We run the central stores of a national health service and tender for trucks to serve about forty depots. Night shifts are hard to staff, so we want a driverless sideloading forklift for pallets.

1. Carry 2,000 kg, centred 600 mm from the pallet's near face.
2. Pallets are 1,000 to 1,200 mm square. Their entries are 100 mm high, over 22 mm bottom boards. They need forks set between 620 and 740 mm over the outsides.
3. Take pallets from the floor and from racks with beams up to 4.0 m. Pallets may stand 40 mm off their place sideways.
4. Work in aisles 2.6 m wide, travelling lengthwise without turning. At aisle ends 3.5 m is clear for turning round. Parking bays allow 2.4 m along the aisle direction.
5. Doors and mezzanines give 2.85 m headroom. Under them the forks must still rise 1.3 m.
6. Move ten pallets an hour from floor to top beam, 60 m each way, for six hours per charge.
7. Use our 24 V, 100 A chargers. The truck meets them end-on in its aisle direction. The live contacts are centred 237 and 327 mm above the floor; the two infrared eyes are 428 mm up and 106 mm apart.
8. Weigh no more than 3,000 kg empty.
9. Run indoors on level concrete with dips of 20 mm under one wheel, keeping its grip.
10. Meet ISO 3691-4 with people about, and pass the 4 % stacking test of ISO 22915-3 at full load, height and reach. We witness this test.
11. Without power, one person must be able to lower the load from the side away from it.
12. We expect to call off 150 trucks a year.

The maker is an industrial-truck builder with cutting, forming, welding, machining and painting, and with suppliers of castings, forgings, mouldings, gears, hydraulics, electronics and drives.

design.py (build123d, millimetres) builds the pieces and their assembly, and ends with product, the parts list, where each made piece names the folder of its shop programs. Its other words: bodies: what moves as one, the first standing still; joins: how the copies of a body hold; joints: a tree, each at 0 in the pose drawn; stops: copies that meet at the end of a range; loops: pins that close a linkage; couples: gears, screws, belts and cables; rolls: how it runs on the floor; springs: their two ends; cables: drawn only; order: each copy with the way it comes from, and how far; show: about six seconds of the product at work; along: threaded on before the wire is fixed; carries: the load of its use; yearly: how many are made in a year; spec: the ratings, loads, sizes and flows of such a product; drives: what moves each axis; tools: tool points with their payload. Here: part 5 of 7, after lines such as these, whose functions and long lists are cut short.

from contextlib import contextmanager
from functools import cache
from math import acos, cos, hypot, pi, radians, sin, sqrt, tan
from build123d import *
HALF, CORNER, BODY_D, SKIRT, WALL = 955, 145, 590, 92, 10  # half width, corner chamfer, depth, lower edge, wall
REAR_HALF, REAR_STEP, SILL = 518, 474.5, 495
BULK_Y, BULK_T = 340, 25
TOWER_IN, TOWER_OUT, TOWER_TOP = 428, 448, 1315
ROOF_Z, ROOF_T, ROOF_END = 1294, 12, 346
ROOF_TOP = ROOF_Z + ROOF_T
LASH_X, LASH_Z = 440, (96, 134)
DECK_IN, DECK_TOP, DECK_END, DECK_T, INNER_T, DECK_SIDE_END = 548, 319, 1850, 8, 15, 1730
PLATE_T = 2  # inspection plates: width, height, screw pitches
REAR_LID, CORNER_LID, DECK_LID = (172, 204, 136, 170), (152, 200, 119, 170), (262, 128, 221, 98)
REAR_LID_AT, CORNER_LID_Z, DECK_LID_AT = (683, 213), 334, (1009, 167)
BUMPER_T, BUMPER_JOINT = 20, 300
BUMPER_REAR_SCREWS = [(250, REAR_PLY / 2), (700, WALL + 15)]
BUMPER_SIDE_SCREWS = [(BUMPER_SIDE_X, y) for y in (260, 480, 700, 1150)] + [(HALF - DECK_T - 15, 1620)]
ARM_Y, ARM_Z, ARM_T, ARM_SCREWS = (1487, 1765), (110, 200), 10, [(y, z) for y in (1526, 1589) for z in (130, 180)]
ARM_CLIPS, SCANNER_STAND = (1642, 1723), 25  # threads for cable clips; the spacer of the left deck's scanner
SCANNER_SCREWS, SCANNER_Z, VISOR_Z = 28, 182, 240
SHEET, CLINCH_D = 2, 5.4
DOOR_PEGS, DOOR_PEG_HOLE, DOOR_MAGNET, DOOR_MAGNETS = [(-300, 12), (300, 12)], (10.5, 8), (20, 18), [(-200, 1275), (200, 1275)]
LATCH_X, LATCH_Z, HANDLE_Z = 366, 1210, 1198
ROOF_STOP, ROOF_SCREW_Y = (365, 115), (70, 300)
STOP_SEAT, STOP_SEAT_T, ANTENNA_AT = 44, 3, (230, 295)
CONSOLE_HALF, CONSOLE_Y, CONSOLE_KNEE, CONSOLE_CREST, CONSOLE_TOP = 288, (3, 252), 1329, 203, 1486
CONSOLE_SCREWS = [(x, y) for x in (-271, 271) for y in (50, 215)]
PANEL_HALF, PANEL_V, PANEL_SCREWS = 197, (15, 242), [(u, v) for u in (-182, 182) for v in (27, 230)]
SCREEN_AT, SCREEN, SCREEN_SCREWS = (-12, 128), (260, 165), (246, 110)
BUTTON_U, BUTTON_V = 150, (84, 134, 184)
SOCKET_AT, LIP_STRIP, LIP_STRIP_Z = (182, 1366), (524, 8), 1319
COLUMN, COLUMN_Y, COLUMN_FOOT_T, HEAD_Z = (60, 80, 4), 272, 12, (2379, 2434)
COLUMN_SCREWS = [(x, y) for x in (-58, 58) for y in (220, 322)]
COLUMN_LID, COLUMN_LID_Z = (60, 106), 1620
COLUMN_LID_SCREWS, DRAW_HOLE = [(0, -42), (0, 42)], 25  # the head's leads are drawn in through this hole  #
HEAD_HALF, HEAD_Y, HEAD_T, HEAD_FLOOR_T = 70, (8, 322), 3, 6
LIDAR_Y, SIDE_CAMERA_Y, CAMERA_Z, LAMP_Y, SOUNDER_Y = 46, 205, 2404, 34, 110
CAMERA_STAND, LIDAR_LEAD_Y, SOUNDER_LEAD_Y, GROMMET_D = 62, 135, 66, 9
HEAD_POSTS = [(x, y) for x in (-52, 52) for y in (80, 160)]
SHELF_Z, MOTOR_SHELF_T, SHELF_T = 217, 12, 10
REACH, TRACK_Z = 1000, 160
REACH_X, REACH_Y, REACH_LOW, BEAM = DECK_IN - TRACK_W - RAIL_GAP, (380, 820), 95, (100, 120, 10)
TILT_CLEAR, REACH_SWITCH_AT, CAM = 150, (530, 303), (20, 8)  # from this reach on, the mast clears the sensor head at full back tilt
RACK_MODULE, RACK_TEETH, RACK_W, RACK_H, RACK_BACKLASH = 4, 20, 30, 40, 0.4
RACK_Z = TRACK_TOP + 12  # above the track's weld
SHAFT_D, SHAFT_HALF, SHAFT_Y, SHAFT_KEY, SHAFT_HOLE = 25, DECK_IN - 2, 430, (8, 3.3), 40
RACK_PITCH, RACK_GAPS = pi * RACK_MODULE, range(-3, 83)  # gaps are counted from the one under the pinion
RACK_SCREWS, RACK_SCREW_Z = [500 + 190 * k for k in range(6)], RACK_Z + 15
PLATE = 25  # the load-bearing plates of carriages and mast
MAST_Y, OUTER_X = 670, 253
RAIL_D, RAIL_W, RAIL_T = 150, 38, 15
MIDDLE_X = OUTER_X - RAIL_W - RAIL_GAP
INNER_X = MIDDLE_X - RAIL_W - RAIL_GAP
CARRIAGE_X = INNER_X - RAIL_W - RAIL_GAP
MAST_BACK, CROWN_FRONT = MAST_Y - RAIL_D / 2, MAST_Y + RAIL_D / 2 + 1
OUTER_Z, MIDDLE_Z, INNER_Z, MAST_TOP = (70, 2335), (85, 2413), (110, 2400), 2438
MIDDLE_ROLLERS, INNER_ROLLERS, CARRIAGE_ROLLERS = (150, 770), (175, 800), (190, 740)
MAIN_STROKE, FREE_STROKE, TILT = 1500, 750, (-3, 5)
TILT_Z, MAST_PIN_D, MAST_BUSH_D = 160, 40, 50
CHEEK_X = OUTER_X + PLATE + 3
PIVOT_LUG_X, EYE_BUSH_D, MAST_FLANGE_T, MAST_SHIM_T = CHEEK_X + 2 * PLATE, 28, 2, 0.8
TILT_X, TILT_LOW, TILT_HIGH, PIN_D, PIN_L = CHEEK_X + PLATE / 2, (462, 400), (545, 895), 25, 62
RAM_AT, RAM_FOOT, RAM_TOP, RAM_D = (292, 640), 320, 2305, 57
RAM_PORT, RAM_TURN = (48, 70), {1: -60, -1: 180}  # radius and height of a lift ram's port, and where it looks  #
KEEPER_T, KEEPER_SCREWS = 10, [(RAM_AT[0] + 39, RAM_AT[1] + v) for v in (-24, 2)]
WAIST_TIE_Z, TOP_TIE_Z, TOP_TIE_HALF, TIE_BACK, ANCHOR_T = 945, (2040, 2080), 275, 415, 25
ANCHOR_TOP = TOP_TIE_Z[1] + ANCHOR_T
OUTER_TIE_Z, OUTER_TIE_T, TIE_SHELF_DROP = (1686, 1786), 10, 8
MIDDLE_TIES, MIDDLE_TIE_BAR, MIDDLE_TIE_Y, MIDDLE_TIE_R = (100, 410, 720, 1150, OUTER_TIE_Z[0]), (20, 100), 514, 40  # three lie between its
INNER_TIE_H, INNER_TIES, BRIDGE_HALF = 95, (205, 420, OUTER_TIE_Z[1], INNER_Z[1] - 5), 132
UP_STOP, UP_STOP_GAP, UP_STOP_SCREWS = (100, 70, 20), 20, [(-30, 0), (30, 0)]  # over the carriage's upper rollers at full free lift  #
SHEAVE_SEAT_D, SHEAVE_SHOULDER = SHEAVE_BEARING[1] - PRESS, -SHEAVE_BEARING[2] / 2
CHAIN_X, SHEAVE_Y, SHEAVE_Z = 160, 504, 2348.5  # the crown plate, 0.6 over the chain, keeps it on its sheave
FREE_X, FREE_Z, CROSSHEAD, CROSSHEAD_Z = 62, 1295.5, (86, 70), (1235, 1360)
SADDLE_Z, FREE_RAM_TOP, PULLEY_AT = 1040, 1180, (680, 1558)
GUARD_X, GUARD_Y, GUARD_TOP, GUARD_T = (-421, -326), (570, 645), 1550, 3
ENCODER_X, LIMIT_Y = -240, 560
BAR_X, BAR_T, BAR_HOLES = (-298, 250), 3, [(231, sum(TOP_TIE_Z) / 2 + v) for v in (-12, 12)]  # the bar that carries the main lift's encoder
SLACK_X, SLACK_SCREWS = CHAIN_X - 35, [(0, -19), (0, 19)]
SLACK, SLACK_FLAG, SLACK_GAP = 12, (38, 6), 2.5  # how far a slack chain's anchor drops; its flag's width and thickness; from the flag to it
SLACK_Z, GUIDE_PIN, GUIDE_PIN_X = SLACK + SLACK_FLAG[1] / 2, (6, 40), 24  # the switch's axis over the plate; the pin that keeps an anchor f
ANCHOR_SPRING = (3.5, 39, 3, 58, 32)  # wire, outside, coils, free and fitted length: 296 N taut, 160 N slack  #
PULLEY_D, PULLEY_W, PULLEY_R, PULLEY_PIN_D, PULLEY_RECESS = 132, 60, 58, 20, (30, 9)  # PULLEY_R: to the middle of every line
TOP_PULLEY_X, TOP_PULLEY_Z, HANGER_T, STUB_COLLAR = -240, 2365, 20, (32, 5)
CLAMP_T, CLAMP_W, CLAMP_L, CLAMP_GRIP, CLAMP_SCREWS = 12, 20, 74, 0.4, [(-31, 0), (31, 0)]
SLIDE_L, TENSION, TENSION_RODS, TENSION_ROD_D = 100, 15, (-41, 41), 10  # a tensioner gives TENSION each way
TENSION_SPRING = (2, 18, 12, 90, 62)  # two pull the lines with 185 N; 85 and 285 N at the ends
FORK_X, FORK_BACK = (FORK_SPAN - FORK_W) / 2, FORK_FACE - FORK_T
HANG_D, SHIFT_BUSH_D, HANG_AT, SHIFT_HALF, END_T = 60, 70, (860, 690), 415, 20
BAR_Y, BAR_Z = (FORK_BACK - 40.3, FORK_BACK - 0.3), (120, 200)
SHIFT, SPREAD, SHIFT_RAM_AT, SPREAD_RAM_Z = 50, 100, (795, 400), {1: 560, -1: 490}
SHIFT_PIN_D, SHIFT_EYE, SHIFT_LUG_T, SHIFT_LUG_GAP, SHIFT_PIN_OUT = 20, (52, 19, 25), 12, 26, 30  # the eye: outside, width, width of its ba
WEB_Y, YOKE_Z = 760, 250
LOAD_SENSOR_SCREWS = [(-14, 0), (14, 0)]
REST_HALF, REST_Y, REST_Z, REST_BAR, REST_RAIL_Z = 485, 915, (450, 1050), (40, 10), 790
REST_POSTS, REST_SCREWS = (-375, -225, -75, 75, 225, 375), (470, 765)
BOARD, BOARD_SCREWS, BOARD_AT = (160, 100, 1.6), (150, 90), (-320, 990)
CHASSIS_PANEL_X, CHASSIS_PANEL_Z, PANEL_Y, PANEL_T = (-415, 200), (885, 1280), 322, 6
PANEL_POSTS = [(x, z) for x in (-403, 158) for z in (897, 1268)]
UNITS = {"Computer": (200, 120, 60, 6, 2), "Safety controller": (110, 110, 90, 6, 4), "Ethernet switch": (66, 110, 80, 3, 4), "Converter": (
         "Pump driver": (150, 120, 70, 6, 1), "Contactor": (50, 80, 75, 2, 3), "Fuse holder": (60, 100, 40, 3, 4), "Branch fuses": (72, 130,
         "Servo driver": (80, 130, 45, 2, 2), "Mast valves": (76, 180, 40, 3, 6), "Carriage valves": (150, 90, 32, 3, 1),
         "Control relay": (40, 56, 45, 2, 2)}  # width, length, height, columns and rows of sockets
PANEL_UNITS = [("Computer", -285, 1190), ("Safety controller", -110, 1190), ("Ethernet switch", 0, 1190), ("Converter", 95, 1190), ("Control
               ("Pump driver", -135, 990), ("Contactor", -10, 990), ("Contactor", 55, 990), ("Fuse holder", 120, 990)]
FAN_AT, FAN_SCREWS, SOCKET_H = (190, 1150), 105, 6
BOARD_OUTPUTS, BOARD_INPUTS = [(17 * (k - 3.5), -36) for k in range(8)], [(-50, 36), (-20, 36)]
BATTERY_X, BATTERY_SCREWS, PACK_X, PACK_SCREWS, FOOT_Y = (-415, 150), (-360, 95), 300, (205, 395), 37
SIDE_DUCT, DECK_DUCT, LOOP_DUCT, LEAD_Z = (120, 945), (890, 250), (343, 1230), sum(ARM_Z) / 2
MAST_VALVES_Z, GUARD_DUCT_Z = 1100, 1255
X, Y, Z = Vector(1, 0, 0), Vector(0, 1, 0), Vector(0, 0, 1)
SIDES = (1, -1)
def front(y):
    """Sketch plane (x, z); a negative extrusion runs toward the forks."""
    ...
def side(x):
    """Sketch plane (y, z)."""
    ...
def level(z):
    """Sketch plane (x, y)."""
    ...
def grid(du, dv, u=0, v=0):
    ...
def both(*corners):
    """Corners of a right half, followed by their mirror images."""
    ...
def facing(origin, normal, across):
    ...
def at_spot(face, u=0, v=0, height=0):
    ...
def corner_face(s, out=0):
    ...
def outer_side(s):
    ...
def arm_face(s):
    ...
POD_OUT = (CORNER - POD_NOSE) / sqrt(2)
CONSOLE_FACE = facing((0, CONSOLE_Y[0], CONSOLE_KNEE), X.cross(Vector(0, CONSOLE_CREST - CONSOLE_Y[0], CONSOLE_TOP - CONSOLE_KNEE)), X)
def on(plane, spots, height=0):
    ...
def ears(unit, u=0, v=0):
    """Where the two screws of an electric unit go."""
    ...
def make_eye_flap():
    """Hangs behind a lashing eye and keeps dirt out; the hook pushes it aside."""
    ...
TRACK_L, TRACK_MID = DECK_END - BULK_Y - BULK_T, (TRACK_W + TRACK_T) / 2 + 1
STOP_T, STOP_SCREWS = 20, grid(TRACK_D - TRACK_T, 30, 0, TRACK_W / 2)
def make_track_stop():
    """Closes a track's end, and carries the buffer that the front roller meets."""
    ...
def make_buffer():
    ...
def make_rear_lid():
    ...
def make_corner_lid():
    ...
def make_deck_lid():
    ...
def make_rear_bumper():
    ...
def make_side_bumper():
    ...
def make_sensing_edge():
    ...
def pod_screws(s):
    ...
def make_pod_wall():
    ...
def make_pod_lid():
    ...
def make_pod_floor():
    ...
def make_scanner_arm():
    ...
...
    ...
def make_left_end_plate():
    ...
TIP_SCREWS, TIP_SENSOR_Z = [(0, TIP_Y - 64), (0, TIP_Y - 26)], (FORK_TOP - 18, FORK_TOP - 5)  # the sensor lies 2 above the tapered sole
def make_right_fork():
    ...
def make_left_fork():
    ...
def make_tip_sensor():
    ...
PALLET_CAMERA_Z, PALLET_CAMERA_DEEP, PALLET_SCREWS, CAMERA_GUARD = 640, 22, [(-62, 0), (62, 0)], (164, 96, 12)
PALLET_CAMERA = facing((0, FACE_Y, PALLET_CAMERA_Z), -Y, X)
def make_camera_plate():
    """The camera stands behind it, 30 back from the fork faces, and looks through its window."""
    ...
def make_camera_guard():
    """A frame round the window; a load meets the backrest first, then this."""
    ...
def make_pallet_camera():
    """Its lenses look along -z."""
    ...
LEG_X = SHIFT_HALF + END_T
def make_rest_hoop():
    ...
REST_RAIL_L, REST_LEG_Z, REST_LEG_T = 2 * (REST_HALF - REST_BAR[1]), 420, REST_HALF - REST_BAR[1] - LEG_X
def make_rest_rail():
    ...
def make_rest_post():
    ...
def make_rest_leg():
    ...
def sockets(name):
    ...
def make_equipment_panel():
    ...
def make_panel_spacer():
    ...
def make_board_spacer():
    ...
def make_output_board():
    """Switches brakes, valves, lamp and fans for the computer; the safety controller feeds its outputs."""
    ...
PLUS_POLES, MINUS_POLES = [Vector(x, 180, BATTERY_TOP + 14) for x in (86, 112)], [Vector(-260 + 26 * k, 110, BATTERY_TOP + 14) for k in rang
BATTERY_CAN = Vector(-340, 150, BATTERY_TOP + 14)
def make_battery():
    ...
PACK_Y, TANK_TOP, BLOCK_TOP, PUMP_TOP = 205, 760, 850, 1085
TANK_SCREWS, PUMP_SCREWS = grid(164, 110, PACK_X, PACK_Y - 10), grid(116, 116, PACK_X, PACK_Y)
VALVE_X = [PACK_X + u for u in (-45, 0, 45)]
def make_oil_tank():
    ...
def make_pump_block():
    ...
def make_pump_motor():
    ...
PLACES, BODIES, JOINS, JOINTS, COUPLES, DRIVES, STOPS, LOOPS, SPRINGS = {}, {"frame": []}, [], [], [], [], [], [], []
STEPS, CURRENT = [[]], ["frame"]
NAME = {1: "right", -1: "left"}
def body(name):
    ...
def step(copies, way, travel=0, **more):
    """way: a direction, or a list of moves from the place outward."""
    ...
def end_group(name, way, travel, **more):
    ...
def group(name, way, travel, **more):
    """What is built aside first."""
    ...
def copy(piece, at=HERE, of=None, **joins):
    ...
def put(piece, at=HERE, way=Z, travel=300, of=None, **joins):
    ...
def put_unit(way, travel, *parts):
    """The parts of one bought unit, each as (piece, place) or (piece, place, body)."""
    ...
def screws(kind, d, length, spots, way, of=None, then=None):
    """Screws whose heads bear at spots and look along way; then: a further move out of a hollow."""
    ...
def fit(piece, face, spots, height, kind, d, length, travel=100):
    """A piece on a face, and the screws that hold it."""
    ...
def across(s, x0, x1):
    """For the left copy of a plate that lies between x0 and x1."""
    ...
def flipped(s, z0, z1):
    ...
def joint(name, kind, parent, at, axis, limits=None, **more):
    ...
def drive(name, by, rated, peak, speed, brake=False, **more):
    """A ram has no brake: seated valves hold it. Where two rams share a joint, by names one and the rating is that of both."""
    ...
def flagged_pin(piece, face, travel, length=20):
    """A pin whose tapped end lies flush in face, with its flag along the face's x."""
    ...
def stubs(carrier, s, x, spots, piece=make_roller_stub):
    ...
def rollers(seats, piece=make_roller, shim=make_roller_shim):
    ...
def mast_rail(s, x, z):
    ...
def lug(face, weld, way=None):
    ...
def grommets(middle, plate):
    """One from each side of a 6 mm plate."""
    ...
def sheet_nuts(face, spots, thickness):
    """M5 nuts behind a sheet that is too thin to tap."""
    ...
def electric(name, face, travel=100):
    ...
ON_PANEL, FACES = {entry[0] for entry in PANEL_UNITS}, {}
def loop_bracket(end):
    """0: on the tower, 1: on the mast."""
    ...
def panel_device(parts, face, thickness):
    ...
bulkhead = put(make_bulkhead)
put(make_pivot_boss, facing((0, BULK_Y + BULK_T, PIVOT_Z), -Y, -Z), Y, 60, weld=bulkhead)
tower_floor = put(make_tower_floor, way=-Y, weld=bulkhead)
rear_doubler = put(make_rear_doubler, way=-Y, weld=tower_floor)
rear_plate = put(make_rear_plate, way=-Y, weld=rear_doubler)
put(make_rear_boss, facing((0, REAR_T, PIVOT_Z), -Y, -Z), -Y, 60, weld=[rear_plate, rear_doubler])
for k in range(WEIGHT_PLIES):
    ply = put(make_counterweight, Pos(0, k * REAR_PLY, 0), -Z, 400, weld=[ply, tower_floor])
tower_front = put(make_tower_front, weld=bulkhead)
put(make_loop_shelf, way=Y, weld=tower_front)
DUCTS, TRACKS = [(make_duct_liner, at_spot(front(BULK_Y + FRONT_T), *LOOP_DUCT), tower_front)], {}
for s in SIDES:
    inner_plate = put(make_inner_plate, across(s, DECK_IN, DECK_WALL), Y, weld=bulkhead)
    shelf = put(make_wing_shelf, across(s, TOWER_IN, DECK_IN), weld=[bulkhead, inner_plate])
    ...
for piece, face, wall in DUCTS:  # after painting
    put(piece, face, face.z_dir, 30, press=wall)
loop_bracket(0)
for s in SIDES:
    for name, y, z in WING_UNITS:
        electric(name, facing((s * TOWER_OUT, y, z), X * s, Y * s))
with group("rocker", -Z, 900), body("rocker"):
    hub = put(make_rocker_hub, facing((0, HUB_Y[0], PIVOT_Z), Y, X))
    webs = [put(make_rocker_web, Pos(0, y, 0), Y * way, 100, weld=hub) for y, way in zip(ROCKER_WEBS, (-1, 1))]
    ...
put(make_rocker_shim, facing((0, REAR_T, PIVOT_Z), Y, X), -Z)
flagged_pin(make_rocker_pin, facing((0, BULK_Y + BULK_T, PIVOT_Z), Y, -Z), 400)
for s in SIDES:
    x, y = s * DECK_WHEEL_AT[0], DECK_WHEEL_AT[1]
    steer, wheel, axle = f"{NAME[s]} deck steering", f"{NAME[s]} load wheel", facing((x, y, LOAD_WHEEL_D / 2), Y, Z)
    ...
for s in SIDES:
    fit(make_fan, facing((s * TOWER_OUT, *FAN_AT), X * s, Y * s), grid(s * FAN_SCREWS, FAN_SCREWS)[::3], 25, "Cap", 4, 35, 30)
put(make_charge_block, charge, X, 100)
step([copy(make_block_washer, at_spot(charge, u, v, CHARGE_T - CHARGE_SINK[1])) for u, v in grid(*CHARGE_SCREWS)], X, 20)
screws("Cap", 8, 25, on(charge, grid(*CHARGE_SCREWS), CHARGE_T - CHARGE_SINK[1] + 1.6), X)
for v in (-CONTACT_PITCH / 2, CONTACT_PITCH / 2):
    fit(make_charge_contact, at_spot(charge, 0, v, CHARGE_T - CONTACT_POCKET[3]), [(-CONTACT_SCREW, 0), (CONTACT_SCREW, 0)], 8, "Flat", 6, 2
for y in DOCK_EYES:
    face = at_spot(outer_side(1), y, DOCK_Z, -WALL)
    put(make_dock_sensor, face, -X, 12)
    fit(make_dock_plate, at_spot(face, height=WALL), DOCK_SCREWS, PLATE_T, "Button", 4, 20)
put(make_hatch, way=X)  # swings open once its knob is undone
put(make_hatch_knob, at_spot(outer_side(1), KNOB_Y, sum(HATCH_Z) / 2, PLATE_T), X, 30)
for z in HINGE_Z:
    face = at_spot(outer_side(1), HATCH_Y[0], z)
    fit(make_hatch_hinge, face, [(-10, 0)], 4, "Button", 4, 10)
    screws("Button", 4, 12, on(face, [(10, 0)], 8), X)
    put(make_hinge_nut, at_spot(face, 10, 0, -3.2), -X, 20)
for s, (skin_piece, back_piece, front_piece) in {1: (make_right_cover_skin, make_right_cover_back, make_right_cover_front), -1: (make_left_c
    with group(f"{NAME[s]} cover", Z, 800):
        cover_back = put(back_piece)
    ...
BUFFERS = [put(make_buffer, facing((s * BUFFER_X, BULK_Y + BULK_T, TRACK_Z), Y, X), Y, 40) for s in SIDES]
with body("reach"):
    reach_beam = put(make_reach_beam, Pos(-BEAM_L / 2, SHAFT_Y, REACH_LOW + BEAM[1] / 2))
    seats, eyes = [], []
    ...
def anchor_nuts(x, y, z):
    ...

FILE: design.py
def anchors(name, spot, head, plate_top):
    for s in SIDES:
        x, y = s * spot[0], spot[1]
        with group(f"{NAME[s]} {name} anchor", Z, SHORT_ANCHOR):
            put(make_short_anchor, Pos(x, y, head))
            put(make_thin_nut, Pos(x, y, plate_top), -Z, SHORT_ANCHOR)
        anchor_nuts(x, y, plate_top - PLATE)


def sprung_anchors(name, piece, spot, head, plate_top, plates):
    """Anchors that drop when their chains go slack, and so take their flags from before the switches."""
    carrier, under = CURRENT[-1], plate_top - PLATE
    for s, plate in zip(SIDES, plates):
        x, y = s * spot[0], spot[1]
        put(make_guide_pin, Pos(x + s * GUIDE_PIN_X, y, plate_top + SLACK + SLACK_FLAG[1] + 2 - GUIDE_PIN[1]), Z, 60, press=plate)
        with body(joint(f"{NAME[s]} {name} anchor", "slide", carrier, (x, y, plate_top), Z, (-SLACK, 0), holds_by="load")) as anchor:
            with group(anchor + " head", Z, LONG_ANCHOR):
                put(piece, Pos(x, y, head))
                put(make_thin_nut, Pos(x, y, plate_top + SLACK + SLACK_FLAG[1]), -Z, LONG_ANCHOR)
                flag = put(make_slack_flag, facing((x, y, plate_top + SLACK), Z, X * s), -Z, LONG_ANCHOR)
            with group(anchor + " seat", -Z, LONG_ANCHOR):
                seat = put(make_spring_seat, Pos(x, y, under))
                spring = put(make_anchor_spring, Pos(x, y, under - ANCHOR_SPRING[4]), Z, 80, of=carrier)
            if piece is make_long_anchor:
                put(make_anchor_sleeve, Pos(x, y, under - SEAT_L - SLEEVE_L), -Z, 140)
            anchor_nuts(x, y, under - SEAT_L - SLEEVE_L * (piece is make_long_anchor))
        SPRINGS.append({"copy": spring, "from": [carrier, [x, y, under]], "to": [anchor, [x, y, under - ANCHOR_SPRING[4]]]})
        STOPS.extend([{"joint": anchor, "at": 0, "between": [seat, plate]}, {"joint": anchor, "at": -SLACK, "between": [flag, plate]}])


def line_clamp(split):
    """Two halves that meet in split, on a plate behind them."""
    for way in SIDES:
        put(make_line_clamp, facing(split.origin, split.z_dir * way, split.x_dir), split.z_dir, 40)
    screws("Cap", 5, 35, on(split, CLAMP_SCREWS, CLAMP_T), split.z_dir)


def tensioner(name, face, shelf):
    """Two springs push a clamp on the lines away from their pulley; the lines are clamped with it in mid-travel."""
    carrier, split = CURRENT[-1], facing(face.origin + Z * (TENSION + CLAMP_W / 2), face.y_dir, face.x_dir)
    for k, u in enumerate(TENSION_RODS, 1):
        seat = at_spot(face, u, 0, TENSION + CLAMP_W)
        with group(f"{name} rod {k}", Z, 30):
            rod_copy = put(make_tension_rod, at_spot(face, u))
            spring = put(make_tension_spring, seat, -Z, TENSION_HEAD)
        SPRINGS.append({"copy": spring, "from": [carrier, list(seat.origin + Z * TENSION_SPRING[4])], "to": [name, list(seat.origin)]})
    screws("Cap", 6, 20, on(face, [(u, 0) for u in TENSION_RODS], -SHELF_T), -Z)
    with body(joint(name, "slide", carrier, split.origin, Z, (-TENSION, TENSION), holds_by="load")):
        slide = put(make_line_slide, split, [-split.z_dir * CLAMP_T, Z * 120])
        put(make_line_slide, facing(split.origin, -split.z_dir, split.x_dir), split.z_dir, 30)
        screws("Cap", 5, 30, on(split, CLAMP_SCREWS, CLAMP_T), split.z_dir)
        sheet_nuts(split, CLAMP_SCREWS, CLAMP_T)
    STOPS.extend([{"joint": name, "at": -TENSION, "between": [slide, shelf]}, {"joint": name, "at": TENSION, "between": [slide, rod_copy]}])

def shift_lugs(x, carrier):
    y, z = SHIFT_RAM_AT
    for back in (y - SHIFT_LUG_GAP / 2 - SHIFT_LUG_T, y + SHIFT_LUG_GAP / 2):
        put(make_shift_lug, Pos(x, back, z), X, 60, weld=carrier)


def shift_pin(x):
    flagged_pin(make_shift_pin, facing((x, SHIFT_RAM_AT[0] + SHIFT_PIN_L / 2, SHIFT_RAM_AT[1]), Y, -Z), 60, 16)


def sheave(name, parent, face, way, travel):
    """A sheave on its bearing, about the middle of face."""
    joint(name, "hinge", parent, face.origin, X)
    with group(name, way, travel):
        wheel_copy = put(make_sheave, face, of=name)
        seat = at_spot(face, height=SHEAVE_SHOULDER)
        JOINS.append([put_unit(face.z_dir, 60, (make_sheave_bearing_outer, seat, name), (make_sheave_bearing_inner, seat))[0], wheel_copy, "press"])


def hose_pulley(name, face):
    with group(name, face.x_dir, 150):
        put(make_hose_pulley, face, of=joint(name, "hinge", CURRENT[-1], face.origin, face.z_dir))
        put(make_pulley_pin, at_spot(face, height=-PULLEY_W / 2 - 1), face.z_dir, 80)
    for s in SIDES:
        screws("Flat", 8, 20, [face.origin + face.z_dir * (s * TOWER_HALF)], face.z_dir * s)


def ram_stops(name, limits, pair):
    STOPS.extend({"joint": name, "at": end, "between": pair} for end in limits)


RAM_SEATS = {s: Plane((s * RAM_AT[0], RAM_AT[1], RAM_FOOT)).rotated((0, 0, RAM_TURN[s])) for s in SIDES}
joint("tilt", "hinge", "reach", (0, MAST_Y, TILT_Z), X, TILT, after={"reach": TILT_CLEAR, "free lift": 100})  # the lock valves bar the rest: see Interlocks
joint("main lift", "slide", "tilt", (0, MAST_Y, MIDDLE_ROLLERS[1]), Z, (0, MAIN_STROKE))
joint("inner mast", "slide", "main lift", (0, MAST_Y, INNER_ROLLERS[1]), Z, (0, MAIN_STROKE))
joint("free lift", "slide", "inner mast", (0, MAST_Y, FREE_Z), Z, (0, FREE_STROKE))
joint("carriage", "slide", "inner mast", (0, MAST_Y, CARRIAGE_ROLLERS[1]), Z, (0, 2 * FREE_STROKE))
joint("side shift", "slide", "carriage", (0, *HANG_AT), X, (-SHIFT, SHIFT))
COUPLES += [{"follows": "inner mast", "drive": "main lift", "ratio": 1, "cable": True}, {"follows": "carriage", "drive": "free lift", "ratio": 2, "cable": True}]  # by leaf chains  #

with group("mast", Z, 700):
    with body("tilt"):
        waist_tie = put(make_waist_tie)
        outer_rails, plates, mast_lugs, tilt_lugs, gussets = [], [], [], [], []
        for s in SIDES:
            outer_rail = put(make_outer_rail, mast_rail(s, OUTER_X, OUTER_Z[0]), Y, weld=waist_tie)
            mast_lug = put(make_mast_lug, across(s, OUTER_X, OUTER_X + PLATE), X * s, weld=outer_rail)
            put(make_ram_foot, flipped(s, RAM_FOOT - 20, RAM_FOOT), X * s, weld=[mast_lug, outer_rail])
            tilt_lugs.append(put(make_tilt_lug, across(s, CHEEK_X, CHEEK_X + PLATE), -Z, 100, weld=waist_tie))
            outer_rails.append(outer_rail)
            mast_lugs.append(mast_lug)
            plates.append(put(make_anchor_plate, flipped(s, TOP_TIE_Z[1], ANCHOR_TOP), -Y, weld=outer_rail))
            for z, plate in ((WAIST_TIE_Z + PLATE, waist_tie), (ANCHOR_TOP, plates[-1])):
                gussets.append(put(make_mast_gusset, Pos(0, 0, z) * across(s, GUSSET_X, OUTER_X), -Y, weld=[plate, outer_rail]))
        put(make_waist_bar, Pos(0, 0, WAIST_TIE_Z + PLATE), -Y, weld=[waist_tie, *gussets[::2]])
        put(make_top_bridge, way=-Z, travel=100, weld=[*plates, put(make_top_tie, way=-Y, weld=plates)])
        with group("outer tie", -Y, 300):
            tie = [put(make_outer_tie)]
            for z in (OUTER_TIE_Z[0] + TIE_SHELF_DROP, OUTER_TIE_Z[1] - TIE_SHELF_DROP - SHELF_T):
                tie.append(put(make_tie_shelf, Pos(0, 0, z), Y, 200, weld=tie[0]))
        JOINS += [[part, outer_rail, "weld"] for part in tie for outer_rail in outer_rails]
        put(make_loop_arm, way=-Y, weld=outer_rails[0])
        tension_shelf = put(make_tension_shelf, OUTER_TENSIONER, -X, weld=outer_rails[1])
        put(make_bottom_tie, way=-Y, weld=mast_lugs)
        put(make_hose_guard, way=-X, weld=waist_tie)
        for s, mast_lug, tilt_lug in zip(SIDES, mast_lugs, tilt_lugs):
            put(make_eye_bush, facing((s * CHEEK_X, *TILT_HIGH), X * s, Y), X * s, 50, press=tilt_lug)
            put(make_mast_bush, facing((s * (OUTER_X + PLATE), MAST_Y, TILT_Z), -X * s, Y), X * s, 60, press=mast_lug)
        sprung_anchors("top", make_long_anchor, ANCHOR_AT, TOP_HEAD, ANCHOR_TOP, plates)
        for s in SIDES:
            fit(make_chain_switch, facing((s * SLACK_X, ANCHOR_AT[1], ANCHOR_TOP), Z, X * s), SLACK_SCREWS, 4, "Cap", 5, 12)
            lift_ram = put_unit([Y * 300] if s > 0 else [Y * 43, -X * 300], 0, (make_lift_ram, RAM_SEATS[s]), (make_lift_rod, RAM_SEATS[s], "main lift"))
            screws("Cap", 16, 40, [(s * RAM_AT[0], RAM_AT[1], RAM_FOOT - 20)], -Z)
            put(make_ram_keeper, flipped(s, ANCHOR_TOP, ANCHOR_TOP + KEEPER_T), Y, 100)
            screws("Cap", 8, 25, [(s * x, y, ANCHOR_TOP + KEEPER_T) for x, y in KEEPER_SCREWS], Z)
        drive("main lift", lift_ram, 59000, 63000, 50, brake=True)
        ram_stops("main lift", (0, MAIN_STROKE), lift_ram)
        tensioner("outer tensioner", OUTER_TENSIONER, tension_shelf)
        loop_bracket(1)
        manifold = at_spot(front(GUARD_Y[1] - GUARD_T), sum(GUARD_X) / 2, MAST_VALVES_Z)
        electric("Mast valves", manifold)
        sheet_nuts(manifold, ears("Mast valves"), GUARD_T)
        put(make_encoder_bar, way=-Y)
        screws("Button", 5, 12, on(front(TIE_BACK - BAR_T), BAR_HOLES), -Y)
        fit(make_height_encoder, MAIN_ENCODER, ENCODER_FEET, 4, "Cap", 5, 16)
        put(make_mast_switch, Pos(TOP_TIE_HALF, LIMIT_Y, sum(TOP_TIE_Z) / 2), X)
        screws("Cap", 5, 12, [(TOP_TIE_HALF + 4, LIMIT_Y + v, sum(TOP_TIE_Z) / 2) for v in SWITCH_SCREWS], X)

    with group("moving stages", Z, 2500):
        with body("main lift"):
            crown = put(make_crown_plate)
            rails = {s: put(make_middle_rail, mast_rail(s, MIDDLE_X, MIDDLE_Z[0]), -Z, weld=crown) for s in SIDES}
            seats = [seat for s in SIDES for seat in stubs(rails[s], s, MIDDLE_X, [(MAST_Y, z) for z in MIDDLE_ROLLERS])]
            for s in SIDES:
                for piece, x, thickness, more in ((make_crown_gusset, CHAIN_X + SHEAVE_GAP / 2 + SHEAVE_PLAY, CROWN_GUSSET_T, [rails[s]]), (make_sheave_cheek, SHEAVE_PIN_X, SHEAVE_CHEEK_T, [])):
                    put(piece, Pos(x if s > 0 else -x - thickness, 0, 0), -Z, weld=[crown, *more])
            put(make_switch_flag, way=X, weld=put(make_hood, way=-Y, weld=crown))
            put(make_crown_band, way=-Y, weld=crown)
            for z in MIDDLE_TIES:
                put(make_middle_tie, Pos(0, 0, z), -Y, weld=list(rails.values()))
            stub_face = facing((TOP_PULLEY_X, CROWN_FRONT, TOP_PULLEY_Z), Y, X)
            put(make_pulley_stub, stub_face, Y, 50, weld=put(make_pulley_hanger, way=Y, weld=[crown, rails[-1]]))
            put(make_pulley_keeper, way=Y, weld=crown)
            rollers(seats)
            put(make_hose_pulley, facing(TOP_PULLEY, Y, X), Y, 80, of=joint("main hose pulley", "hinge", "main lift", TOP_PULLEY, Y))
            fit(make_end_washer, at_spot(stub_face, height=STUB_END), [(0, 0)], 3, "Button", 8, 16)
            for s in SIDES:
                sheave(f"{NAME[s]} main sheave", "main lift", facing((s * CHAIN_X, SHEAVE_Y, SHEAVE_Z), X * s, Y), -Z, 300)
                flagged_pin(make_clevis_pin, facing((s * SHEAVE_PIN_X, SHEAVE_Y, SHEAVE_Z), -X * s, Z), 80, 16)
        with group("inner stage", -Z, 2500), body("inner mast"):
            inner_foot = put(make_inner_foot)
            rails = {s: put(make_inner_rail, mast_rail(s, INNER_X, INNER_Z[0]), weld=inner_foot) for s in SIDES}
            seats = [seat for s in SIDES for seat in stubs(rails[s], s, INNER_X, [(MAST_Y, z) for z in INNER_ROLLERS])]
            saddle = put(make_saddle, way=-Y, weld=list(rails.values()))
            put(make_inner_tie, Pos(0, 0, SADDLE_Z), -Y, weld=[saddle, *rails.values()])
            ties = [put(make_inner_tie, Pos(0, 0, z), -Y, weld=[*rails.values(), *[inner_foot] * (z == INNER_TIES[0])]) for z in INNER_TIES]
            tension_shelf = put(make_tension_shelf, INNER_TENSIONER, Z, 100, weld=ties[1])
            put(make_clamp_bracket, way=Y, weld=rails[-1])
            rollers(seats)
            anchors("low", LOW_ANCHOR_AT, LOW_HEAD, INNER_Z[0])
            anchors("saddle", SADDLE_ANCHOR_AT, SADDLE_HEAD, SADDLE_Z + PLATE)
            line_clamp(RAIL_CLAMP)
            line_clamp(FOOT_CLAMP)
            tensioner("inner tensioner", INNER_TENSIONER, tension_shelf)
            foot = Pos(0, MAST_Y, INNER_Z[0])
            free_ram = put_unit(Y, 400, (make_free_ram, foot), (make_free_rod, foot, "free lift"))
            screws("Cap", 16, 45, [(0, MAST_Y, INNER_Z[0] - PLATE)], -Z)
            screws("Cap", 10, 30, [(0, FREE_LUG_Y, SADDLE_Z + PLATE + 12)], Z)
            with group("carriage", Z, 2400), body("carriage"):
                web = put(make_carriage_web)
                yoke = put(make_carriage_yoke, way=-Y, weld=web)
                cheeks = {s: put(make_carriage_cheek, across(s, CARRIAGE_X - PLATE, CARRIAGE_X), X * s, weld=[web, yoke]) for s in SIDES}
                shift_lugs(CARRIAGE_X, cheeks[1])
                rollers([seat for s in SIDES for seat in stubs(cheeks[s], s, CARRIAGE_X, [(MAST_Y, z) for z in CARRIAGE_ROLLERS])])
                fit(make_height_encoder, FREE_ENCODER, ENCODER_FEET, 4, "Cap", 5, 12)
                sprung_anchors("yoke", make_yoke_anchor, YOKE_ANCHOR_AT, YOKE_HEAD, YOKE_Z + PLATE, (yoke, yoke))
                line_clamp(WEB_CLAMP)
                for s in SIDES:
                    put(make_yoke_switch, facing((s * YOKE_SWITCH_AT[0], *YOKE_SWITCH_AT[1:]), Y, X), Y, 60)
                    put(make_shift_bush, facing((s * (CARRIAGE_X - PLATE), *HANG_AT), X * s, Y), X * s, 50, press=cheeks[s])
                    fit(make_slide_pad, facing((s * CHEEK_MID, BAR_Y[0] - PAD_T - 0.3, 0), Y, -X), [(0, z) for z in PAD_SCREWS], PAD_T, "Flat", 6, 16, 25)
                electric("Carriage valves", facing((0, WEB_Y + 20, VALVES_Z), Y, X))
            for s in SIDES:
                fit(make_carriage_stop, facing((s * (INNER_X - RAIL_T), MAST_Y, UP_STOP_Z), -X * s, Y), UP_STOP_SCREWS, UP_STOP[2], "Cap", 12, 35)
            drive("free lift", free_ram, 61000, 66000, 50, brake=True)
            ram_stops("free lift", (0, FREE_STROKE), free_ram)
            with group("free-lift head", Z, 60), body("free lift"):
                put(make_crosshead, Pos(0, MAST_Y, CROSSHEAD_Z[0]))
                put(make_crosshead_pin, facing((-CROSS_PIN_L / 2, MAST_Y, FREE_Z), X, Y), X, 200)
                for s in SIDES:
                    face = facing((s * FREE_X, MAST_Y, FREE_Z), X * s, Y)
                    sheave(f"{NAME[s]} free sheave", "free lift", face, X * s, 60)
                    fit(make_end_washer, at_spot(face, height=SHEAVE_GAP / 2), [(0, 0)], 3, "Cap", 8, 16)
                with group("pulley tower", Z, 100):
                    guard = put(make_chain_guard)
                    put(make_pulley_tower, weld=guard)
                    hose_pulley("free hose pulley", facing((0, *PULLEY_AT), X, Y))
                screws("Cap", 8, 20, [(u, v + MAST_Y, CROSSHEAD_Z[1] + 8) for u, v in TOWER_SCREWS], Z)
    screws("Flat", 12, 40, on(level(MAST_TOP), both(RAM_AT)), Z, "main lift")
    for s in SIDES:
        step([copy(make_main_chain, Pos(s * CHAIN_X, SHEAVE_Y, SHEAVE_Z), "main lift")], None, in_place="threaded")
        step([copy(make_free_chain, Pos(s * FREE_X, MAST_Y, FREE_Z), "free lift")], None, in_place="threaded")

    with body("side shift"):
        put(make_fork_shaft, Pos(0, *HANG_AT), X, 900)
        put(make_fork_bar, way=X, travel=900)
        fit(make_load_sensor, LOAD_SENSOR, LOAD_SENSOR_SCREWS, 4, "Cap", 4, 12)
        for s, fork_piece in ((1, make_right_fork), (-1, make_left_fork)):
            with body(joint(f"{NAME[s]} fork", "slide", "side shift", (s * FORK_X, *HANG_AT), X * s, (0, SPREAD))):
                put(fork_piece, Pos(s * FORK_X, 0, 0), X * s, 400)
                put(make_tip_sensor, Pos(s * FORK_X, 0, 0), Y, 100)
                screws("Cap", 4, 12, [(s * FORK_X, y, TIP_SENSOR_Z[0] + 5) for _, y in TIP_SCREWS], -Z)
        base, eye = facing((SHIFT_PINS[0], *SHIFT_RAM_AT), X, Y), [SHIFT_PINS[1], *SHIFT_RAM_AT]
        barrel_body = joint("shift ram", "hinge", "carriage", base.origin, Y, (-5, 5))
        rod_body = joint("shift rod", "slide", barrel_body, eye, X, (-SHIFT, SHIFT))
        LOOPS.append({"between": [rod_body, "side shift"], "at": eye, "axis": list(Y)})
        shift_ram = put_unit(X, 300, (make_shift_ram, base, barrel_body), (make_shift_rod, base, rod_body))
        with body("carriage"):
            shift_pin(SHIFT_PINS[0])
        drive("side shift", shift_ram, 16000, 17500, 40, brake=True)
        ram_stops("side shift", (-SHIFT, SHIFT), shift_ram)
        for s in SIDES:
            name, base = f"{NAME[s]} fork", facing((-s * SHIFT_HALF, HANG_AT[0], SPREAD_RAM_Z[s]), X * s, Y)
            spread_ram = put_unit(-X * s, 800, (make_spread_ram, base), (make_spread_rod, base, name))
            screws("Cap", 10, 45, on(base, [(0, 0)], SPREAD_ROD_L + 30), X * s, name)
            drive(name, spread_ram, 9000, 9800, 40, brake=True)
            ram_stops(name, (0, SPREAD), spread_ram)
        with group("right end plate", X, 300):
            shift_lugs(LEG_X, put(make_right_end_plate))
        put(make_left_end_plate, way=-X)
        for s in SIDES:
            screws("Cap", 16, 45, [(s * LEG_X, *HANG_AT)], X * s)
            screws("Flat", 12, 40, on(side(s * LEG_X), BAR_SCREWS), X * s)
            screws("Cap", 10, 35, [(s * LEG_X, HANG_AT[0], SPREAD_RAM_Z[-s])], X * s)
        shift_pin(SHIFT_PINS[1])
        with group("backrest", Y, 1400):
            hoop = put(make_rest_hoop)
            rest_rail = put(make_rest_rail, facing((-REST_RAIL_L / 2, REST_Y, REST_RAIL_Z), X, -Z), Y, 100, weld=hoop)
            for x in REST_POSTS:
                put(make_rest_post, Pos(x, REST_Y, REST_RAIL_Z + REST_BAR[1] / 2), Y, 100, weld=[hoop, rest_rail])
            for s in SIDES:
                put(make_rest_leg, Pos(s * (LEG_X + REST_LEG_T / 2), REST_Y, REST_LEG_Z), Y, 100, weld=[hoop, rest_rail])
        for s in SIDES:
            screws("Flat", 10, 40, [(s * SHIFT_HALF, REST_Y, z) for z in REST_SCREWS], -X * s)
    with body("carriage"):
        with group("camera plate", Y, 300):
            put(make_camera_guard, way=Y, weld=put(make_camera_plate))
            fit(make_pallet_camera, PALLET_CAMERA, PALLET_SCREWS, 4, "Cap", 5, 10)
        screws("Button", 8, 16, [(s * CHEEK_MID, FACE_Y + 6, z) for s in SIDES for z in FACE_SCREWS], Y)

TILT_BASES = {}
for s in SIDES:
    with body("reach"):
        put(make_mast_shim, facing((s * CHEEK_X, MAST_Y, TILT_Z), -X * s, Y), -Z, 150)
        flagged_pin(make_mast_pin, facing((s * (PIVOT_LUG_X + PLATE), MAST_Y, TILT_Z), X * s, -Y), 260)
    low, high = Vector(s * TILT_X, *TILT_LOW), Vector(s * TILT_X, *TILT_HIGH)
    along = (high - low).normalized()
    barrel_body = joint(f"{NAME[s]} tilt ram", "hinge", "reach", low, X, (-10, 10))
    rod_body = joint(f"{NAME[s]} tilt rod", "slide", barrel_body, high, along, TILT_STROKE)
    LOOPS.append({"between": [rod_body, "tilt"], "at": list(high), "axis": list(X)})
    base = TILT_BASES[s] = facing(low, along, X * s)
    tilt_ram = put_unit([X.cross(along) * 61, -Y * 400], 0, (make_tilt_ram, base, barrel_body), (make_tilt_rod, base, rod_body))
    for end, way, carrier in ((low, along, barrel_body), (high, -along, rod_body)):
        with body(carrier):
            flagged_pin(make_clevis_pin, facing(end + X * (s * PIN_L / 2), X * s, way), [X * (s * 70), -Y * 400])
drive("tilt", tilt_ram, 35000, 39000, 2, brake=True)  # both rod sides at 200 bar, on a lever of 245

# Carriage and mast roll into the tracks together; the racks then slide in beside the pinions, and are set to them.
end_group("reach carriage and mast", Y, 1600)
for s in SIDES:
    rack = put(make_rack, Pos(s * (DECK_IN - RACK_W / 2), SHAFT_Y, RACK_Z), [-X * (s * (RACK_W + 2.5)), Y * 1500])
    seats = [facing((s * (DECK_IN - RACK_W), y, RACK_SCREW_Z), -X * s, Y) for y in RACK_SCREWS]
    step([copy(make_end_washer, seat) for seat in seats], -X * s, 70)
    heads = [seat.origin + seat.z_dir * 3 for seat in seats]
    screws("Button", 8, 45, heads[:2], -X * s, then=-X * (s * 104))  # from over the carriage's deck
    screws("Button", 8, 45, heads[2:], -X * s)
    track_end = at_spot(TRACKS[s], height=TRACK_L)
    with group(f"{NAME[s]} track stop", Y, 100):
        put(make_track_stop, track_end)
        outer_buffer = put(make_buffer, facing(track_end.from_local_coords((0, TRACK_MID, 0)), -Y, X), -Y, 40)
    screws("Cap", 10, 35, on(track_end, STOP_SCREWS, STOP_T), Y)
    if s > 0:
        COUPLES.append({"follows": "reach shaft", "drive": "reach", "ratio": -360 / (RACK_PITCH * RACK_TEETH), "between": [reach_pinion, rack]})
drive("reach", reach_motor, 6400, 14000, 120, brake=True)
STOPS += [{"joint": "reach", "at": 0, "between": [reach_beam, BUFFERS[0]]}, {"joint": "reach", "at": REACH, "between": [reach_rollers[-1], outer_buffer]}]

with body("reach"):
    put(make_mast_switch, Pos(REACH_X, *REACH_SWITCH_AT) * Rot(180, 0, 0), [X * 2, Y * 160, Z * 2400])
    screws("Cap", 5, 12, [(REACH_X + 4, REACH_SWITCH_AT[0] + v, REACH_SWITCH_AT[1]) for v in SWITCH_SCREWS], X, then=Z * 80)

# ---- 6. The tower's contents, door and roof

with group("equipment panel", -Y, 500):
    put(make_equipment_panel)
    for name, x, z in PANEL_UNITS:
        electric(name, at_spot(front(PANEL_Y), x, z))
    board = at_spot(front(PANEL_Y), *BOARD_AT)
    step([copy(make_board_spacer, at_spot(board, u, v)) for u, v in grid(*BOARD_SCREWS)], -Y, 30)
    fit(make_output_board, at_spot(board, height=8), grid(*BOARD_SCREWS), BOARD[2], "Cap", 3, 14)
step([copy(make_panel_spacer, at_spot(front(BULK_Y), x, z)) for x, z in PANEL_POSTS], X, 16)
screws("Cap", 6, 30, on(front(PANEL_Y), PANEL_POSTS), -Y)
with group("power pack", -Y, 400):
    put(make_oil_tank)
    fit(make_pump_block, Plane.XY, TANK_SCREWS, TANK_TOP + 10, "Cap", 8, 20)
    fit(make_pump_motor, Plane.XY, PUMP_SCREWS, BLOCK_TOP + 12, "Cap", 8, 25)
put(make_battery, way=-Y, travel=400)
screws("Cap", 10, 20, [(x, FOOT_Y, SILL + 8) for x in BATTERY_SCREWS + PACK_SCREWS], Z)

with group("door", Z, 900):  # with its cams turned, the door is pulled off its magnets, tipped out and lifted from the sill
    door = put(make_door, facing((0, 0, DOOR_MID), Y, X))
    screws("Cap", 6, 10, on(level(SILL), DOOR_PEGS), -Z)
    step([copy(make_peg_nut, Pos(x, y, SILL + SHEET)) for x, y in DOOR_PEGS], Z, 20)
    for x, z in DOOR_MAGNETS:
        put(make_door_magnet, facing((x, SHEET, z), Y, X), Y, 40, glue=door)
    handle = at_spot(front(0), 0, HANDLE_Z)
    put(make_door_handle, handle, -Y, 60)
    screws("Button", 4, 6, on(handle, HANDLE_SCREWS, -SHEET), Y)
    for s in SIDES:
        latch = at_spot(front(0), s * LATCH_X, LATCH_Z)
        put(make_door_latch, latch, -Y, 60)
        screws("Button", 4, 6, on(latch, LATCH_SCREWS, -SHEET), Y)
        put(make_latch_cam, latch, Y, 30)
        screws("Button", 6, 12, on(latch, [CAM_SEAT[:2]], CAM_SEAT[2] - 4), Y)

with group("roof", Z, 300):
    roof = put(make_roof)
    put(make_door_catch, way=-Z, weld=roof)
    for x, y in both(ROOF_STOP):
        put(make_stop_seat, Pos(x, y, ROOF_TOP - STOP_SEAT_T), weld=roof)
    put(make_antenna, Pos(*ANTENNA_AT, ROOF_TOP), Z, 60)
    put(make_thin_nut, Pos(*ANTENNA_AT, ROOF_Z - 8), -Z, 30)
    with group("sensor column", Z, 200):
        column = put(make_column, Pos(0, COLUMN_Y, COLUMN_Z[0]))
        put(make_column_foot, way=-Z, weld=column)
        head_floor = put(make_head_floor, weld=column)
        for x in (4 - COLUMN[0] / 2 + 4, COLUMN[0] / 2 - 12):
            put(make_head_gusset, Pos(x, 0, 0), -Y, weld=[column, head_floor])
        head_wall = put(make_head_wall, weld=head_floor)
        put(make_head_back, weld=[head_floor, head_wall])
        fit(make_column_lid, at_spot(side(COLUMN[0] / 2), COLUMN_Y, COLUMN_LID_Z), COLUMN_LID_SCREWS, PLATE_T, "Flat", 3, 6)
        for y in (LAMP_Y, SOUNDER_LEAD_Y):
            grommets(Plane((0, y, HEAD_Z[0] - HEAD_T)), head_floor)
        for face in camera_faces():
            put(make_grommet, at_spot(face, height=-HEAD_T), face.z_dir, 20, press=head_wall)
            fit(make_depth_camera, face, CAMERA_SCREWS, 3, "Button", 5, 12)
            sheet_nuts(face, CAMERA_SCREWS, HEAD_T)
        step([copy(make_head_post, Pos(x, y, HEAD_Z[0])) for x, y in HEAD_POSTS], Z, 80)
        with group("head lid", Z, 60):
            head_lid = put(make_head_lid)
            put(make_grommet, Pos(0, LIDAR_LEAD_Y, HEAD_Z[1] - HEAD_T), Z, 20, press=head_lid)
            lidar = Plane((0, LIDAR_Y, HEAD_Z[1]))
            put_unit(Z, 60, (make_navigation_lidar, lidar), (make_navigation_dome, lidar))
            screws("Cap", 4, 10, on(lidar, LIDAR_SCREWS, -HEAD_T), -Z)
        screws("Button", 4, 10, on(level(HEAD_Z[1]), HEAD_POSTS), Z)
        for piece, y in ((make_warning_lamp, LAMP_Y), (make_sounder, SOUNDER_Y)):
            put(piece, Pos(0, y, COLUMN_Z[1]), -Z, 150)
            screws("Button", 5, 10, [(u, y, COLUMN_Z[1] - 3) for u, _ in HANGER_SCREWS], -Z)
    screws("Cap", 10, 25, on(level(ROOF_TOP + COLUMN_FOOT_T), COLUMN_SCREWS), Z)
    with group("console", Z, 300):
        console = put(make_console)
        put(make_console_strip, way=-Y, weld=console)
        for u, v in PANEL_SCREWS:
            put(make_clinch_nut, facing(CONSOLE_FACE.from_local_coords((u, v, -SHEET)), -CONSOLE_FACE.z_dir, X), -CONSOLE_FACE.z_dir, 8, press=console)
        ends = {1: put(make_right_console_side, Pos(CONSOLE_HALF - SHEET, 0, 0), X, weld=console), -1: put(make_left_console_side, Pos(-CONSOLE_HALF, 0, 0), -X, weld=console)}
        for x, y in CONSOLE_SCREWS:
            lug(facing((x, y, ROOF_TOP), Z, Y), ends[1 if x > 0 else -1], -Z)
        socket = at_spot(side(CONSOLE_HALF), *SOCKET_AT)
        put(make_pendant_socket, socket, X, 50)
        screws("Button", 4, 6, on(socket, grid(56, 56)[::3], -SHEET), -X, then=Vector(-120, 0, -150))
        with group("console panel", CONSOLE_FACE.z_dir, 100):
            put(make_console_panel, CONSOLE_FACE)
            touch = at_spot(CONSOLE_FACE, *SCREEN_AT, SHEET)
            JOINS.append([*put_unit(touch.z_dir, 60, (make_touch_panel, touch), (make_touch_glass, touch)), "glue"])
            screws("Button", 4, 6, on(touch, grid(*SCREEN_SCREWS), -SHEET), -touch.z_dir)
            for piece, v in zip((make_key_switch, make_mode_switch, make_start_button), BUTTON_V):
                panel_device((piece,), at_spot(CONSOLE_FACE, BUTTON_U, v, SHEET), SHEET)
        screws("Button", 4, 8, on(CONSOLE_FACE, PANEL_SCREWS, SHEET), CONSOLE_FACE.z_dir)
    screws("Cap", 8, 20, on(level(ROOF_Z), CONSOLE_SCREWS), -Z)
    for x, y in both(ROOF_STOP):
        panel_device((make_stop_collar, make_stop_button), Plane((x, y, ROOF_TOP)), STOP_SEAT_T)
screws("Flat", 8, 20, [(s * (TOWER_IN - 15), y, ROOF_TOP) for s in SIDES for y in ROOF_SCREW_Y], Z)


# ---- 7. Inspection plates, bumper and low scanners

def scanner(face, parts, screw_length=16):
    put(make_visor, face, face.z_dir, 100)
    put_unit(face.z_dir, 150, *parts)
    screws("Cap", 6, screw_length, on(face, [(-SCANNER_SCREWS, SCANNER_Z), (SCANNER_SCREWS, SCANNER_Z)], 7), face.z_dir)


def low_lidar(face):
    return (make_low_lidar, face), (make_low_lidar_dome, facing(face.from_local_coords((0, SKIRT + 76, 48)), Z, X))


for s in SIDES:
    put(make_eye_flap, Pos(s * LASH_X, 0, 0), -Z, 100, glue=rear_plate)  # along its upper edge
    for piece, size, face in ((make_rear_lid, REAR_LID, at_spot(front(0), s * REAR_LID_AT[0], REAR_LID_AT[1])), (make_corner_lid, CORNER_LID, at_spot(corner_face(s), 0, CORNER_LID_Z)),
                              (make_deck_lid, DECK_LID, at_spot(outer_side(s), s * DECK_LID_AT[0], DECK_LID_AT[1]))):
        fit(piece, face, grid(*size[2:]), PLATE_T, "Button", 6, 10)
bumpers = [put(make_rear_bumper, way=-Z)]
screws("Button", 8, 30, on(level(SKIRT - BUMPER_T), both(*BUMPER_REAR_SCREWS, BUMPER_SIDE_SCREWS[0])), -Z)
for s in SIDES:
    bumpers.append(put(make_side_bumper, flipped(s, SKIRT - BUMPER_T, SKIRT), -Z))
    screws("Button", 8, 30, [(s * x, y, SKIRT - BUMPER_T) for x, y in BUMPER_SIDE_SCREWS[1:]], -Z)
    corner = corner_face(s)
    with group(f"{NAME[s]} corner block", corner.z_dir, 200):
        pod = facing(corner.origin, Z, corner.x_dir)
        pod_wall = put(make_pod_wall, pod)
        put(make_pod_floor, pod, -Z, weld=pod_wall)
        put(make_pod_lid, pod, weld=pod_wall)
    screws("Button", 6, 30, on(level(SKIRT - BUMPER_T), pod_screws(s)), -Z)
    face = corner_face(s, POD_OUT)
    scanner(face, [(make_safety_scanner, face)] if s > 0 else low_lidar(face))
    put(make_scanner_arm, flipped(s, *ARM_Z), X * s)
    screws("Button", 6, 20, on(side(s * (HALF + ARM_T)), ARM_SCREWS), X * s)
    if s > 0:
        scanner(arm_face(s), low_lidar(arm_face(s)))
    else:  # the two safety scanners stand on opposite corners, and each watches two sides
        put(make_scanner_spacer, arm_face(s), arm_face(s).z_dir, 100)
        face = at_spot(arm_face(s), height=SCANNER_STAND)
        scanner(face, [(make_safety_scanner, face)], 40)
put(make_sensing_edge, way=-Z, glue=bumpers)


# ================================================================ Cables, hoses and chain falls  #
# Rails   battery 24 V, 300 Ah -> 2 x 70 mm2 -> 500 A fuse -> main contactor, 600 A -> feeder fuses; all drives together draw 467 A
#         200 A fuse -> 50 mm2 -> pump driver (150 A); 250 A fuse -> 70 mm2 -> each wing's branch fuses (right 179 A, left 137 A); each has its own minus lead
#         branch fuses: 125 A -> 35 mm2 -> traction driver (75 A, 200 A peak); 50 A each -> 2 x 10 mm2 -> two steering drivers and, on the right, the reach driver
#         125 A fuse -> 25 mm2 -> charge contactor -> charging contacts (100 A, leads brazed in, dead until the docking link answers)
#         ahead of the main contactor: 2 A fuse -> key switch -> coil of the control relay -> minus; 25 A fuse -> control relay -> converter, 24 V 20 A
#         converter -> computer, Ethernet switch (feeds lidars, cameras and touch panel), safety controller
#         safety controller, safe 24 V 8 A -> output board; two more safe outputs -> contactor coils
# On/off  the key wakes the controls; the start button has the safety controller close the main contactor; a stop opens that and leaves the controls alive;
#           key off drops the relay and with it both contactors, and nothing draws on the battery
# Motors  traction: traction driver, three single cores of 25 mm2; its encoder has one lead to the driver and one to the safety controller;
#           brake: output board 1 and 2, clamped at 21 V so that it falls in within 50 ms
#         steering and reach: servo driver, 3 x 10 mm2, and a second lead for the encoder and (reach) the brake; pump: pump driver, three single cores of 35 mm2
# Safety  the safety controller has its own leads: safe torque off to each traction driver; safe torque off and CANopen Safety to the terminals of each
#           branch block, and on in each servo driver's signal lead; CANopen Safety and the lock valves' supply to the mast manifold
# Valves  pump block: output board 3 to 5; tilt and its two locks: safety module of the mast manifold; shift and spread: safety module of the carriage block
# Inputs  four stop buttons, sensing edge, both safety scanners, traction encoders, console switches and pendant: safety controller, which takes the torque off,
#           opens the main contactor and takes the supply from the board, so that brakes fall in and valves shut
#         mast switch, reach switch, both main chains' slack switches, both tilt rams' position sensors, main-lift encoder, inclinometer and load pressure:
#           safety module of the mast manifold
#         both free-lift chains' slack switches, free-lift encoder, position sensors of the shift and spread rams, fork tips and pallet-in-place sensor:
#           carriage block, on the same bus
#         pallet camera: Ethernet switch, by its own lead through the energy chain and over both pulleys; docking links, battery (CAN) and antenna: computer
# Interlocks, in the safety controller
#         wheel speeds and steering angles choose the scanners' fields; 1.5 m/s only with reach in and forks under 500, else 0.3 m/s
#         mast switch open (main lift raised): the truck creeps at 0.1 m/s at most; the forward lock shuts at upright, and a mast that leans forward is not lifted further
#         reach switch open (reach under 150): back tilt slows to 0.5 degrees a second and its lock shuts at 1 degree, 53 short of the sensor head;
#           a mast that leans back further is not drawn in. The tilt rams' sensors, which must agree, give this angle against the chassis; the inclinometer only levels the forks
#         a slack switch open: lowering and travel stop; the forks may creep up 40, which tightens a slack chain, and if the switch stays open lifting stops too
# Oil     pump 10 l/min, relief 200 bar -> lift line -> manifold -> free-lift ram (139 bar laden), then both main rams (164 bar); back by the lowering valve
#           without power, that valve's knob lets the load down for as long as it is held; the door is on the side away from the load
#         pressure and return lines -> tilt valve and locks -> both tilt rams; and over both pulleys -> carriage block -> shift and spread rams
# Others  warning lamp and sounder: output board 6 and 7; fans: output board 8

CABLES, TAKEN = [], {}
RED, DARK, ORANGE, SIGNAL, NETWORK, HOSE = "#b3231d rubber", "black rubber", "#e2701c rubber", "#3c3d40 rubber", "#2c2d30 rubber", "black rubber"
BEND = 3.6  # radius, in diameters, where there is room


def cable(d, finish, *route):
    """route: corners (x, y, z) or (x, y, z, radius); a body's name stands before the corners that it carries."""
    corners, carrier = [], "frame"
    for entry in route:
        if isinstance(entry, str):
            carrier = entry
        else:
            corners.append((carrier, Vector(*tuple(entry)[:3]), (*entry, BEND * d)[3]))
    legs = [b[1] - a[1] for a, b in zip(corners, corners[1:])]
    ways = [leg.normalized() for leg in legs]
    turns = list(zip(ways[:1] + ways, ways + ways[-1:]))
    wanted = [r * tan(acos(min(1, a.dot(b))) / 2) for (_, _, r), (a, b) in zip(corners, turns)]
    shares = [1, *(leg.length / max(leg.length, u + v) for leg, u, v in zip(legs, wanted, wanted[1:])), 1]
    points = []
    for k, ((carrier, p, _), (a, b)) in enumerate(zip(corners, turns)):
        reach = wanted[k] * min(shares[k:k + 2])
        for spot, way in ((p - a * reach, a), (p + b * reach, b)):
            if not points or (spot - points[-1][1]).length > 0.5:
                points.append((carrier, spot, way))
    CABLES.append({"d": d, "finish": finish, "through": [[carrier, list(p), list(way)] for carrier, p, way in points]})


def plug(name, out, copy_number=0, k=None):
    """A unit's socket k, or its next free one, and a corner out in front of it."""
    if k is None:
        k = TAKEN[name, copy_number] = TAKEN.get((name, copy_number), -1) + 1
    face = FACES[name][copy_number]
    return on(face, [sockets(name)[k]], UNITS[name][2] + SOCKET_H) + on(face, [sockets(name)[k]], UNITS[name][2] + SOCKET_H + out)


def panel(source, y, copy_number=0):
    """From a unit on the panel or a plug of the board to the plane y, or from a battery pole 60 straight up."""
    if isinstance(source, Vector):
        return [source, source + Z * 60]
    start = plug(source, 0, copy_number)[0] if isinstance(source, str) else board.from_local_coords((*source, 8 + BOARD[2]))
    return [start, Vector(start.X, y, start.Z)]


def to_wing(s, source, x, copy_number=0):
    """From the panel through the next free lane of a tower side's duct, as far as x."""
    lane = TAKEN[s] = TAKEN.get(s, -1) + 1
    y, z = SIDE_DUCT[0] - 4 - 16 * (lane % 4), SIDE_DUCT[1] - 24 + 16 * (lane // 4)
    return [*panel(source, y, copy_number), Vector(s * (TOWER_IN - 22), y, z), Vector(s * x, y, z)]


def up_column(source, u, v, z):
    x, y = 10 * u, COLUMN_Y + 6 * v
    return [*panel(source, 170), (x, 170, ROOF_Z - 22), (x, y, ROOF_Z - 22), (x, y, z)]


def along_y(corners, y):
    return [*corners, Vector(corners[-1].X, y, corners[-1].Z)]


SAFETY, SWITCH, FUSES, RELAY = "Safety controller", "Ethernet switch", "Fuse holder", "Control relay"

# ---- In the tower

for pole in PLUS_POLES:
    terminal = plug(FUSES, 0)[0]
    cable(16, RED, pole, (pole.X, pole.Y, terminal.Z), terminal)
for d, finish, a, b, y in (*[(16, RED, (FUSES, 0), ("Contactor", 0), 186 - 17 * k) for k in range(4)],  # two to the main contactor, two back to the feeder fuses
                           (10, RED, (FUSES, 0), ("Contactor", 1), 200),
                           (8, RED, (FUSES, 0), (RELAY, 0), 205), (8, RED, (RELAY, 0), ("Converter", 0), 215), (4, DARK, (RELAY, 0), ("Converter", 0), 230),  # the last is the coil's minus
                           (14, RED, (FUSES, 0), ("Pump driver", 0), 150), (7, DARK, ("Converter", 0), ("Computer", 0), 190), (7, DARK, ("Converter", 0), (SAFETY, 0), 180),
                           (7, DARK, ("Converter", 0), (SWITCH, 0), 200), (6, NETWORK, ("Computer", 0), (SWITCH, 0), 170), (6, SIGNAL, ("Computer", 0), (SAFETY, 0), 198),
                           (5, SIGNAL, (SAFETY, 0), ("Contactor", 0), 200), (5, SIGNAL, (SAFETY, 0), ("Contactor", 1), 190), (6, SIGNAL, ("Computer", 0), ("Pump driver", 0), 210),
                           (7, DARK, (SAFETY, 0), (BOARD_INPUTS[0], 0), 185), (6, SIGNAL, ("Computer", 0), (BOARD_INPUTS[1], 0), 225), (6, SIGNAL, (BATTERY_CAN, 0), ("Computer", 0), BATTERY_CAN.Y)):
    cable(d, finish, *panel(a[0], y, a[1]), *panel(b[0], y, b[1])[::-1])
cable(14, DARK, MINUS_POLES[3], MINUS_POLES[3] + Z * 72, plug("Pump driver", 0)[0])
cable(8, DARK, MINUS_POLES[4], MINUS_POLES[4] + Z * 200, *panel("Converter", 150)[::-1])
for k in range(3):
    z = 1040 + 14 * k
    cable(12, ORANGE, *panel("Pump driver", 196 - 13 * k), (20, 196 - 13 * k, z), (170, PACK_Y, z), (PACK_X - 72, PACK_Y, z))
cable(5, DARK, *panel("Computer", 160), (ANTENNA_AT[0], 160, 1240), (*ANTENNA_AT, 1240), (*ANTENNA_AT, ROOF_TOP - ANTENNA_STUD))
for x, spot in zip(VALVE_X, BOARD_OUTPUTS[2:5]):
    cable(5, SIGNAL, *panel(spot, 66), (x, 66, 890), (x, 66, 826))
for x, y in both(ROOF_STOP):
    cable(5, SIGNAL, *panel(SAFETY, y), (x, y, ROOF_TOP - 85), (x, y, ROOF_TOP - 50))

# ---- Console and head

cable(6, NETWORK, *panel(SWITCH, 144), *on(CONSOLE_FACE, [SCREEN_AT], -66), *on(CONSOLE_FACE, [SCREEN_AT], SHEET - 28))
for k, v in enumerate(BUTTON_V):
    y = 112 + 15 * k
    cable(4, SIGNAL, *panel(SAFETY, y), (60, y, ROOF_Z - 40), (60, y, ROOF_TOP + 22), *on(CONSOLE_FACE, [(BUTTON_U, v)], -70), *on(CONSOLE_FACE, [(BUTTON_U, v)], SHEET - 50))
for source, u in ((FUSES, 7), (RELAY, -7)):  # the key's second contact, from its fuse to the relay's coil
    x, y, key_at = 60 + u, 104, [(BUTTON_U + u, BUTTON_V[0])]
    cable(4, RED, *panel(source, y), (x, y, ROOF_Z - 40), (x, y, ROOF_TOP + 22), *on(CONSOLE_FACE, key_at, -70), *on(CONSOLE_FACE, key_at, SHEET - 50))
cable(6, SIGNAL, *panel(SAFETY, 158), (40, 158, ROOF_Z - 40), (40, 158, SOCKET_AT[1]), (200, *SOCKET_AT), (CONSOLE_HALF - 22, *SOCKET_AT))
cable(6, NETWORK, *up_column(SWITCH, 0, -1, CAMERA_Z), (0, HEAD_Y[0] - CAMERA_STAND, CAMERA_Z))
cable(6, NETWORK, *up_column(SWITCH, 0, 1, CAMERA_Z - 10), (0, LIDAR_LEAD_Y, CAMERA_Z - 10), (0, LIDAR_LEAD_Y, HEAD_Z[1] + 18), (0, LIDAR_Y + 54, HEAD_Z[1] + 18))
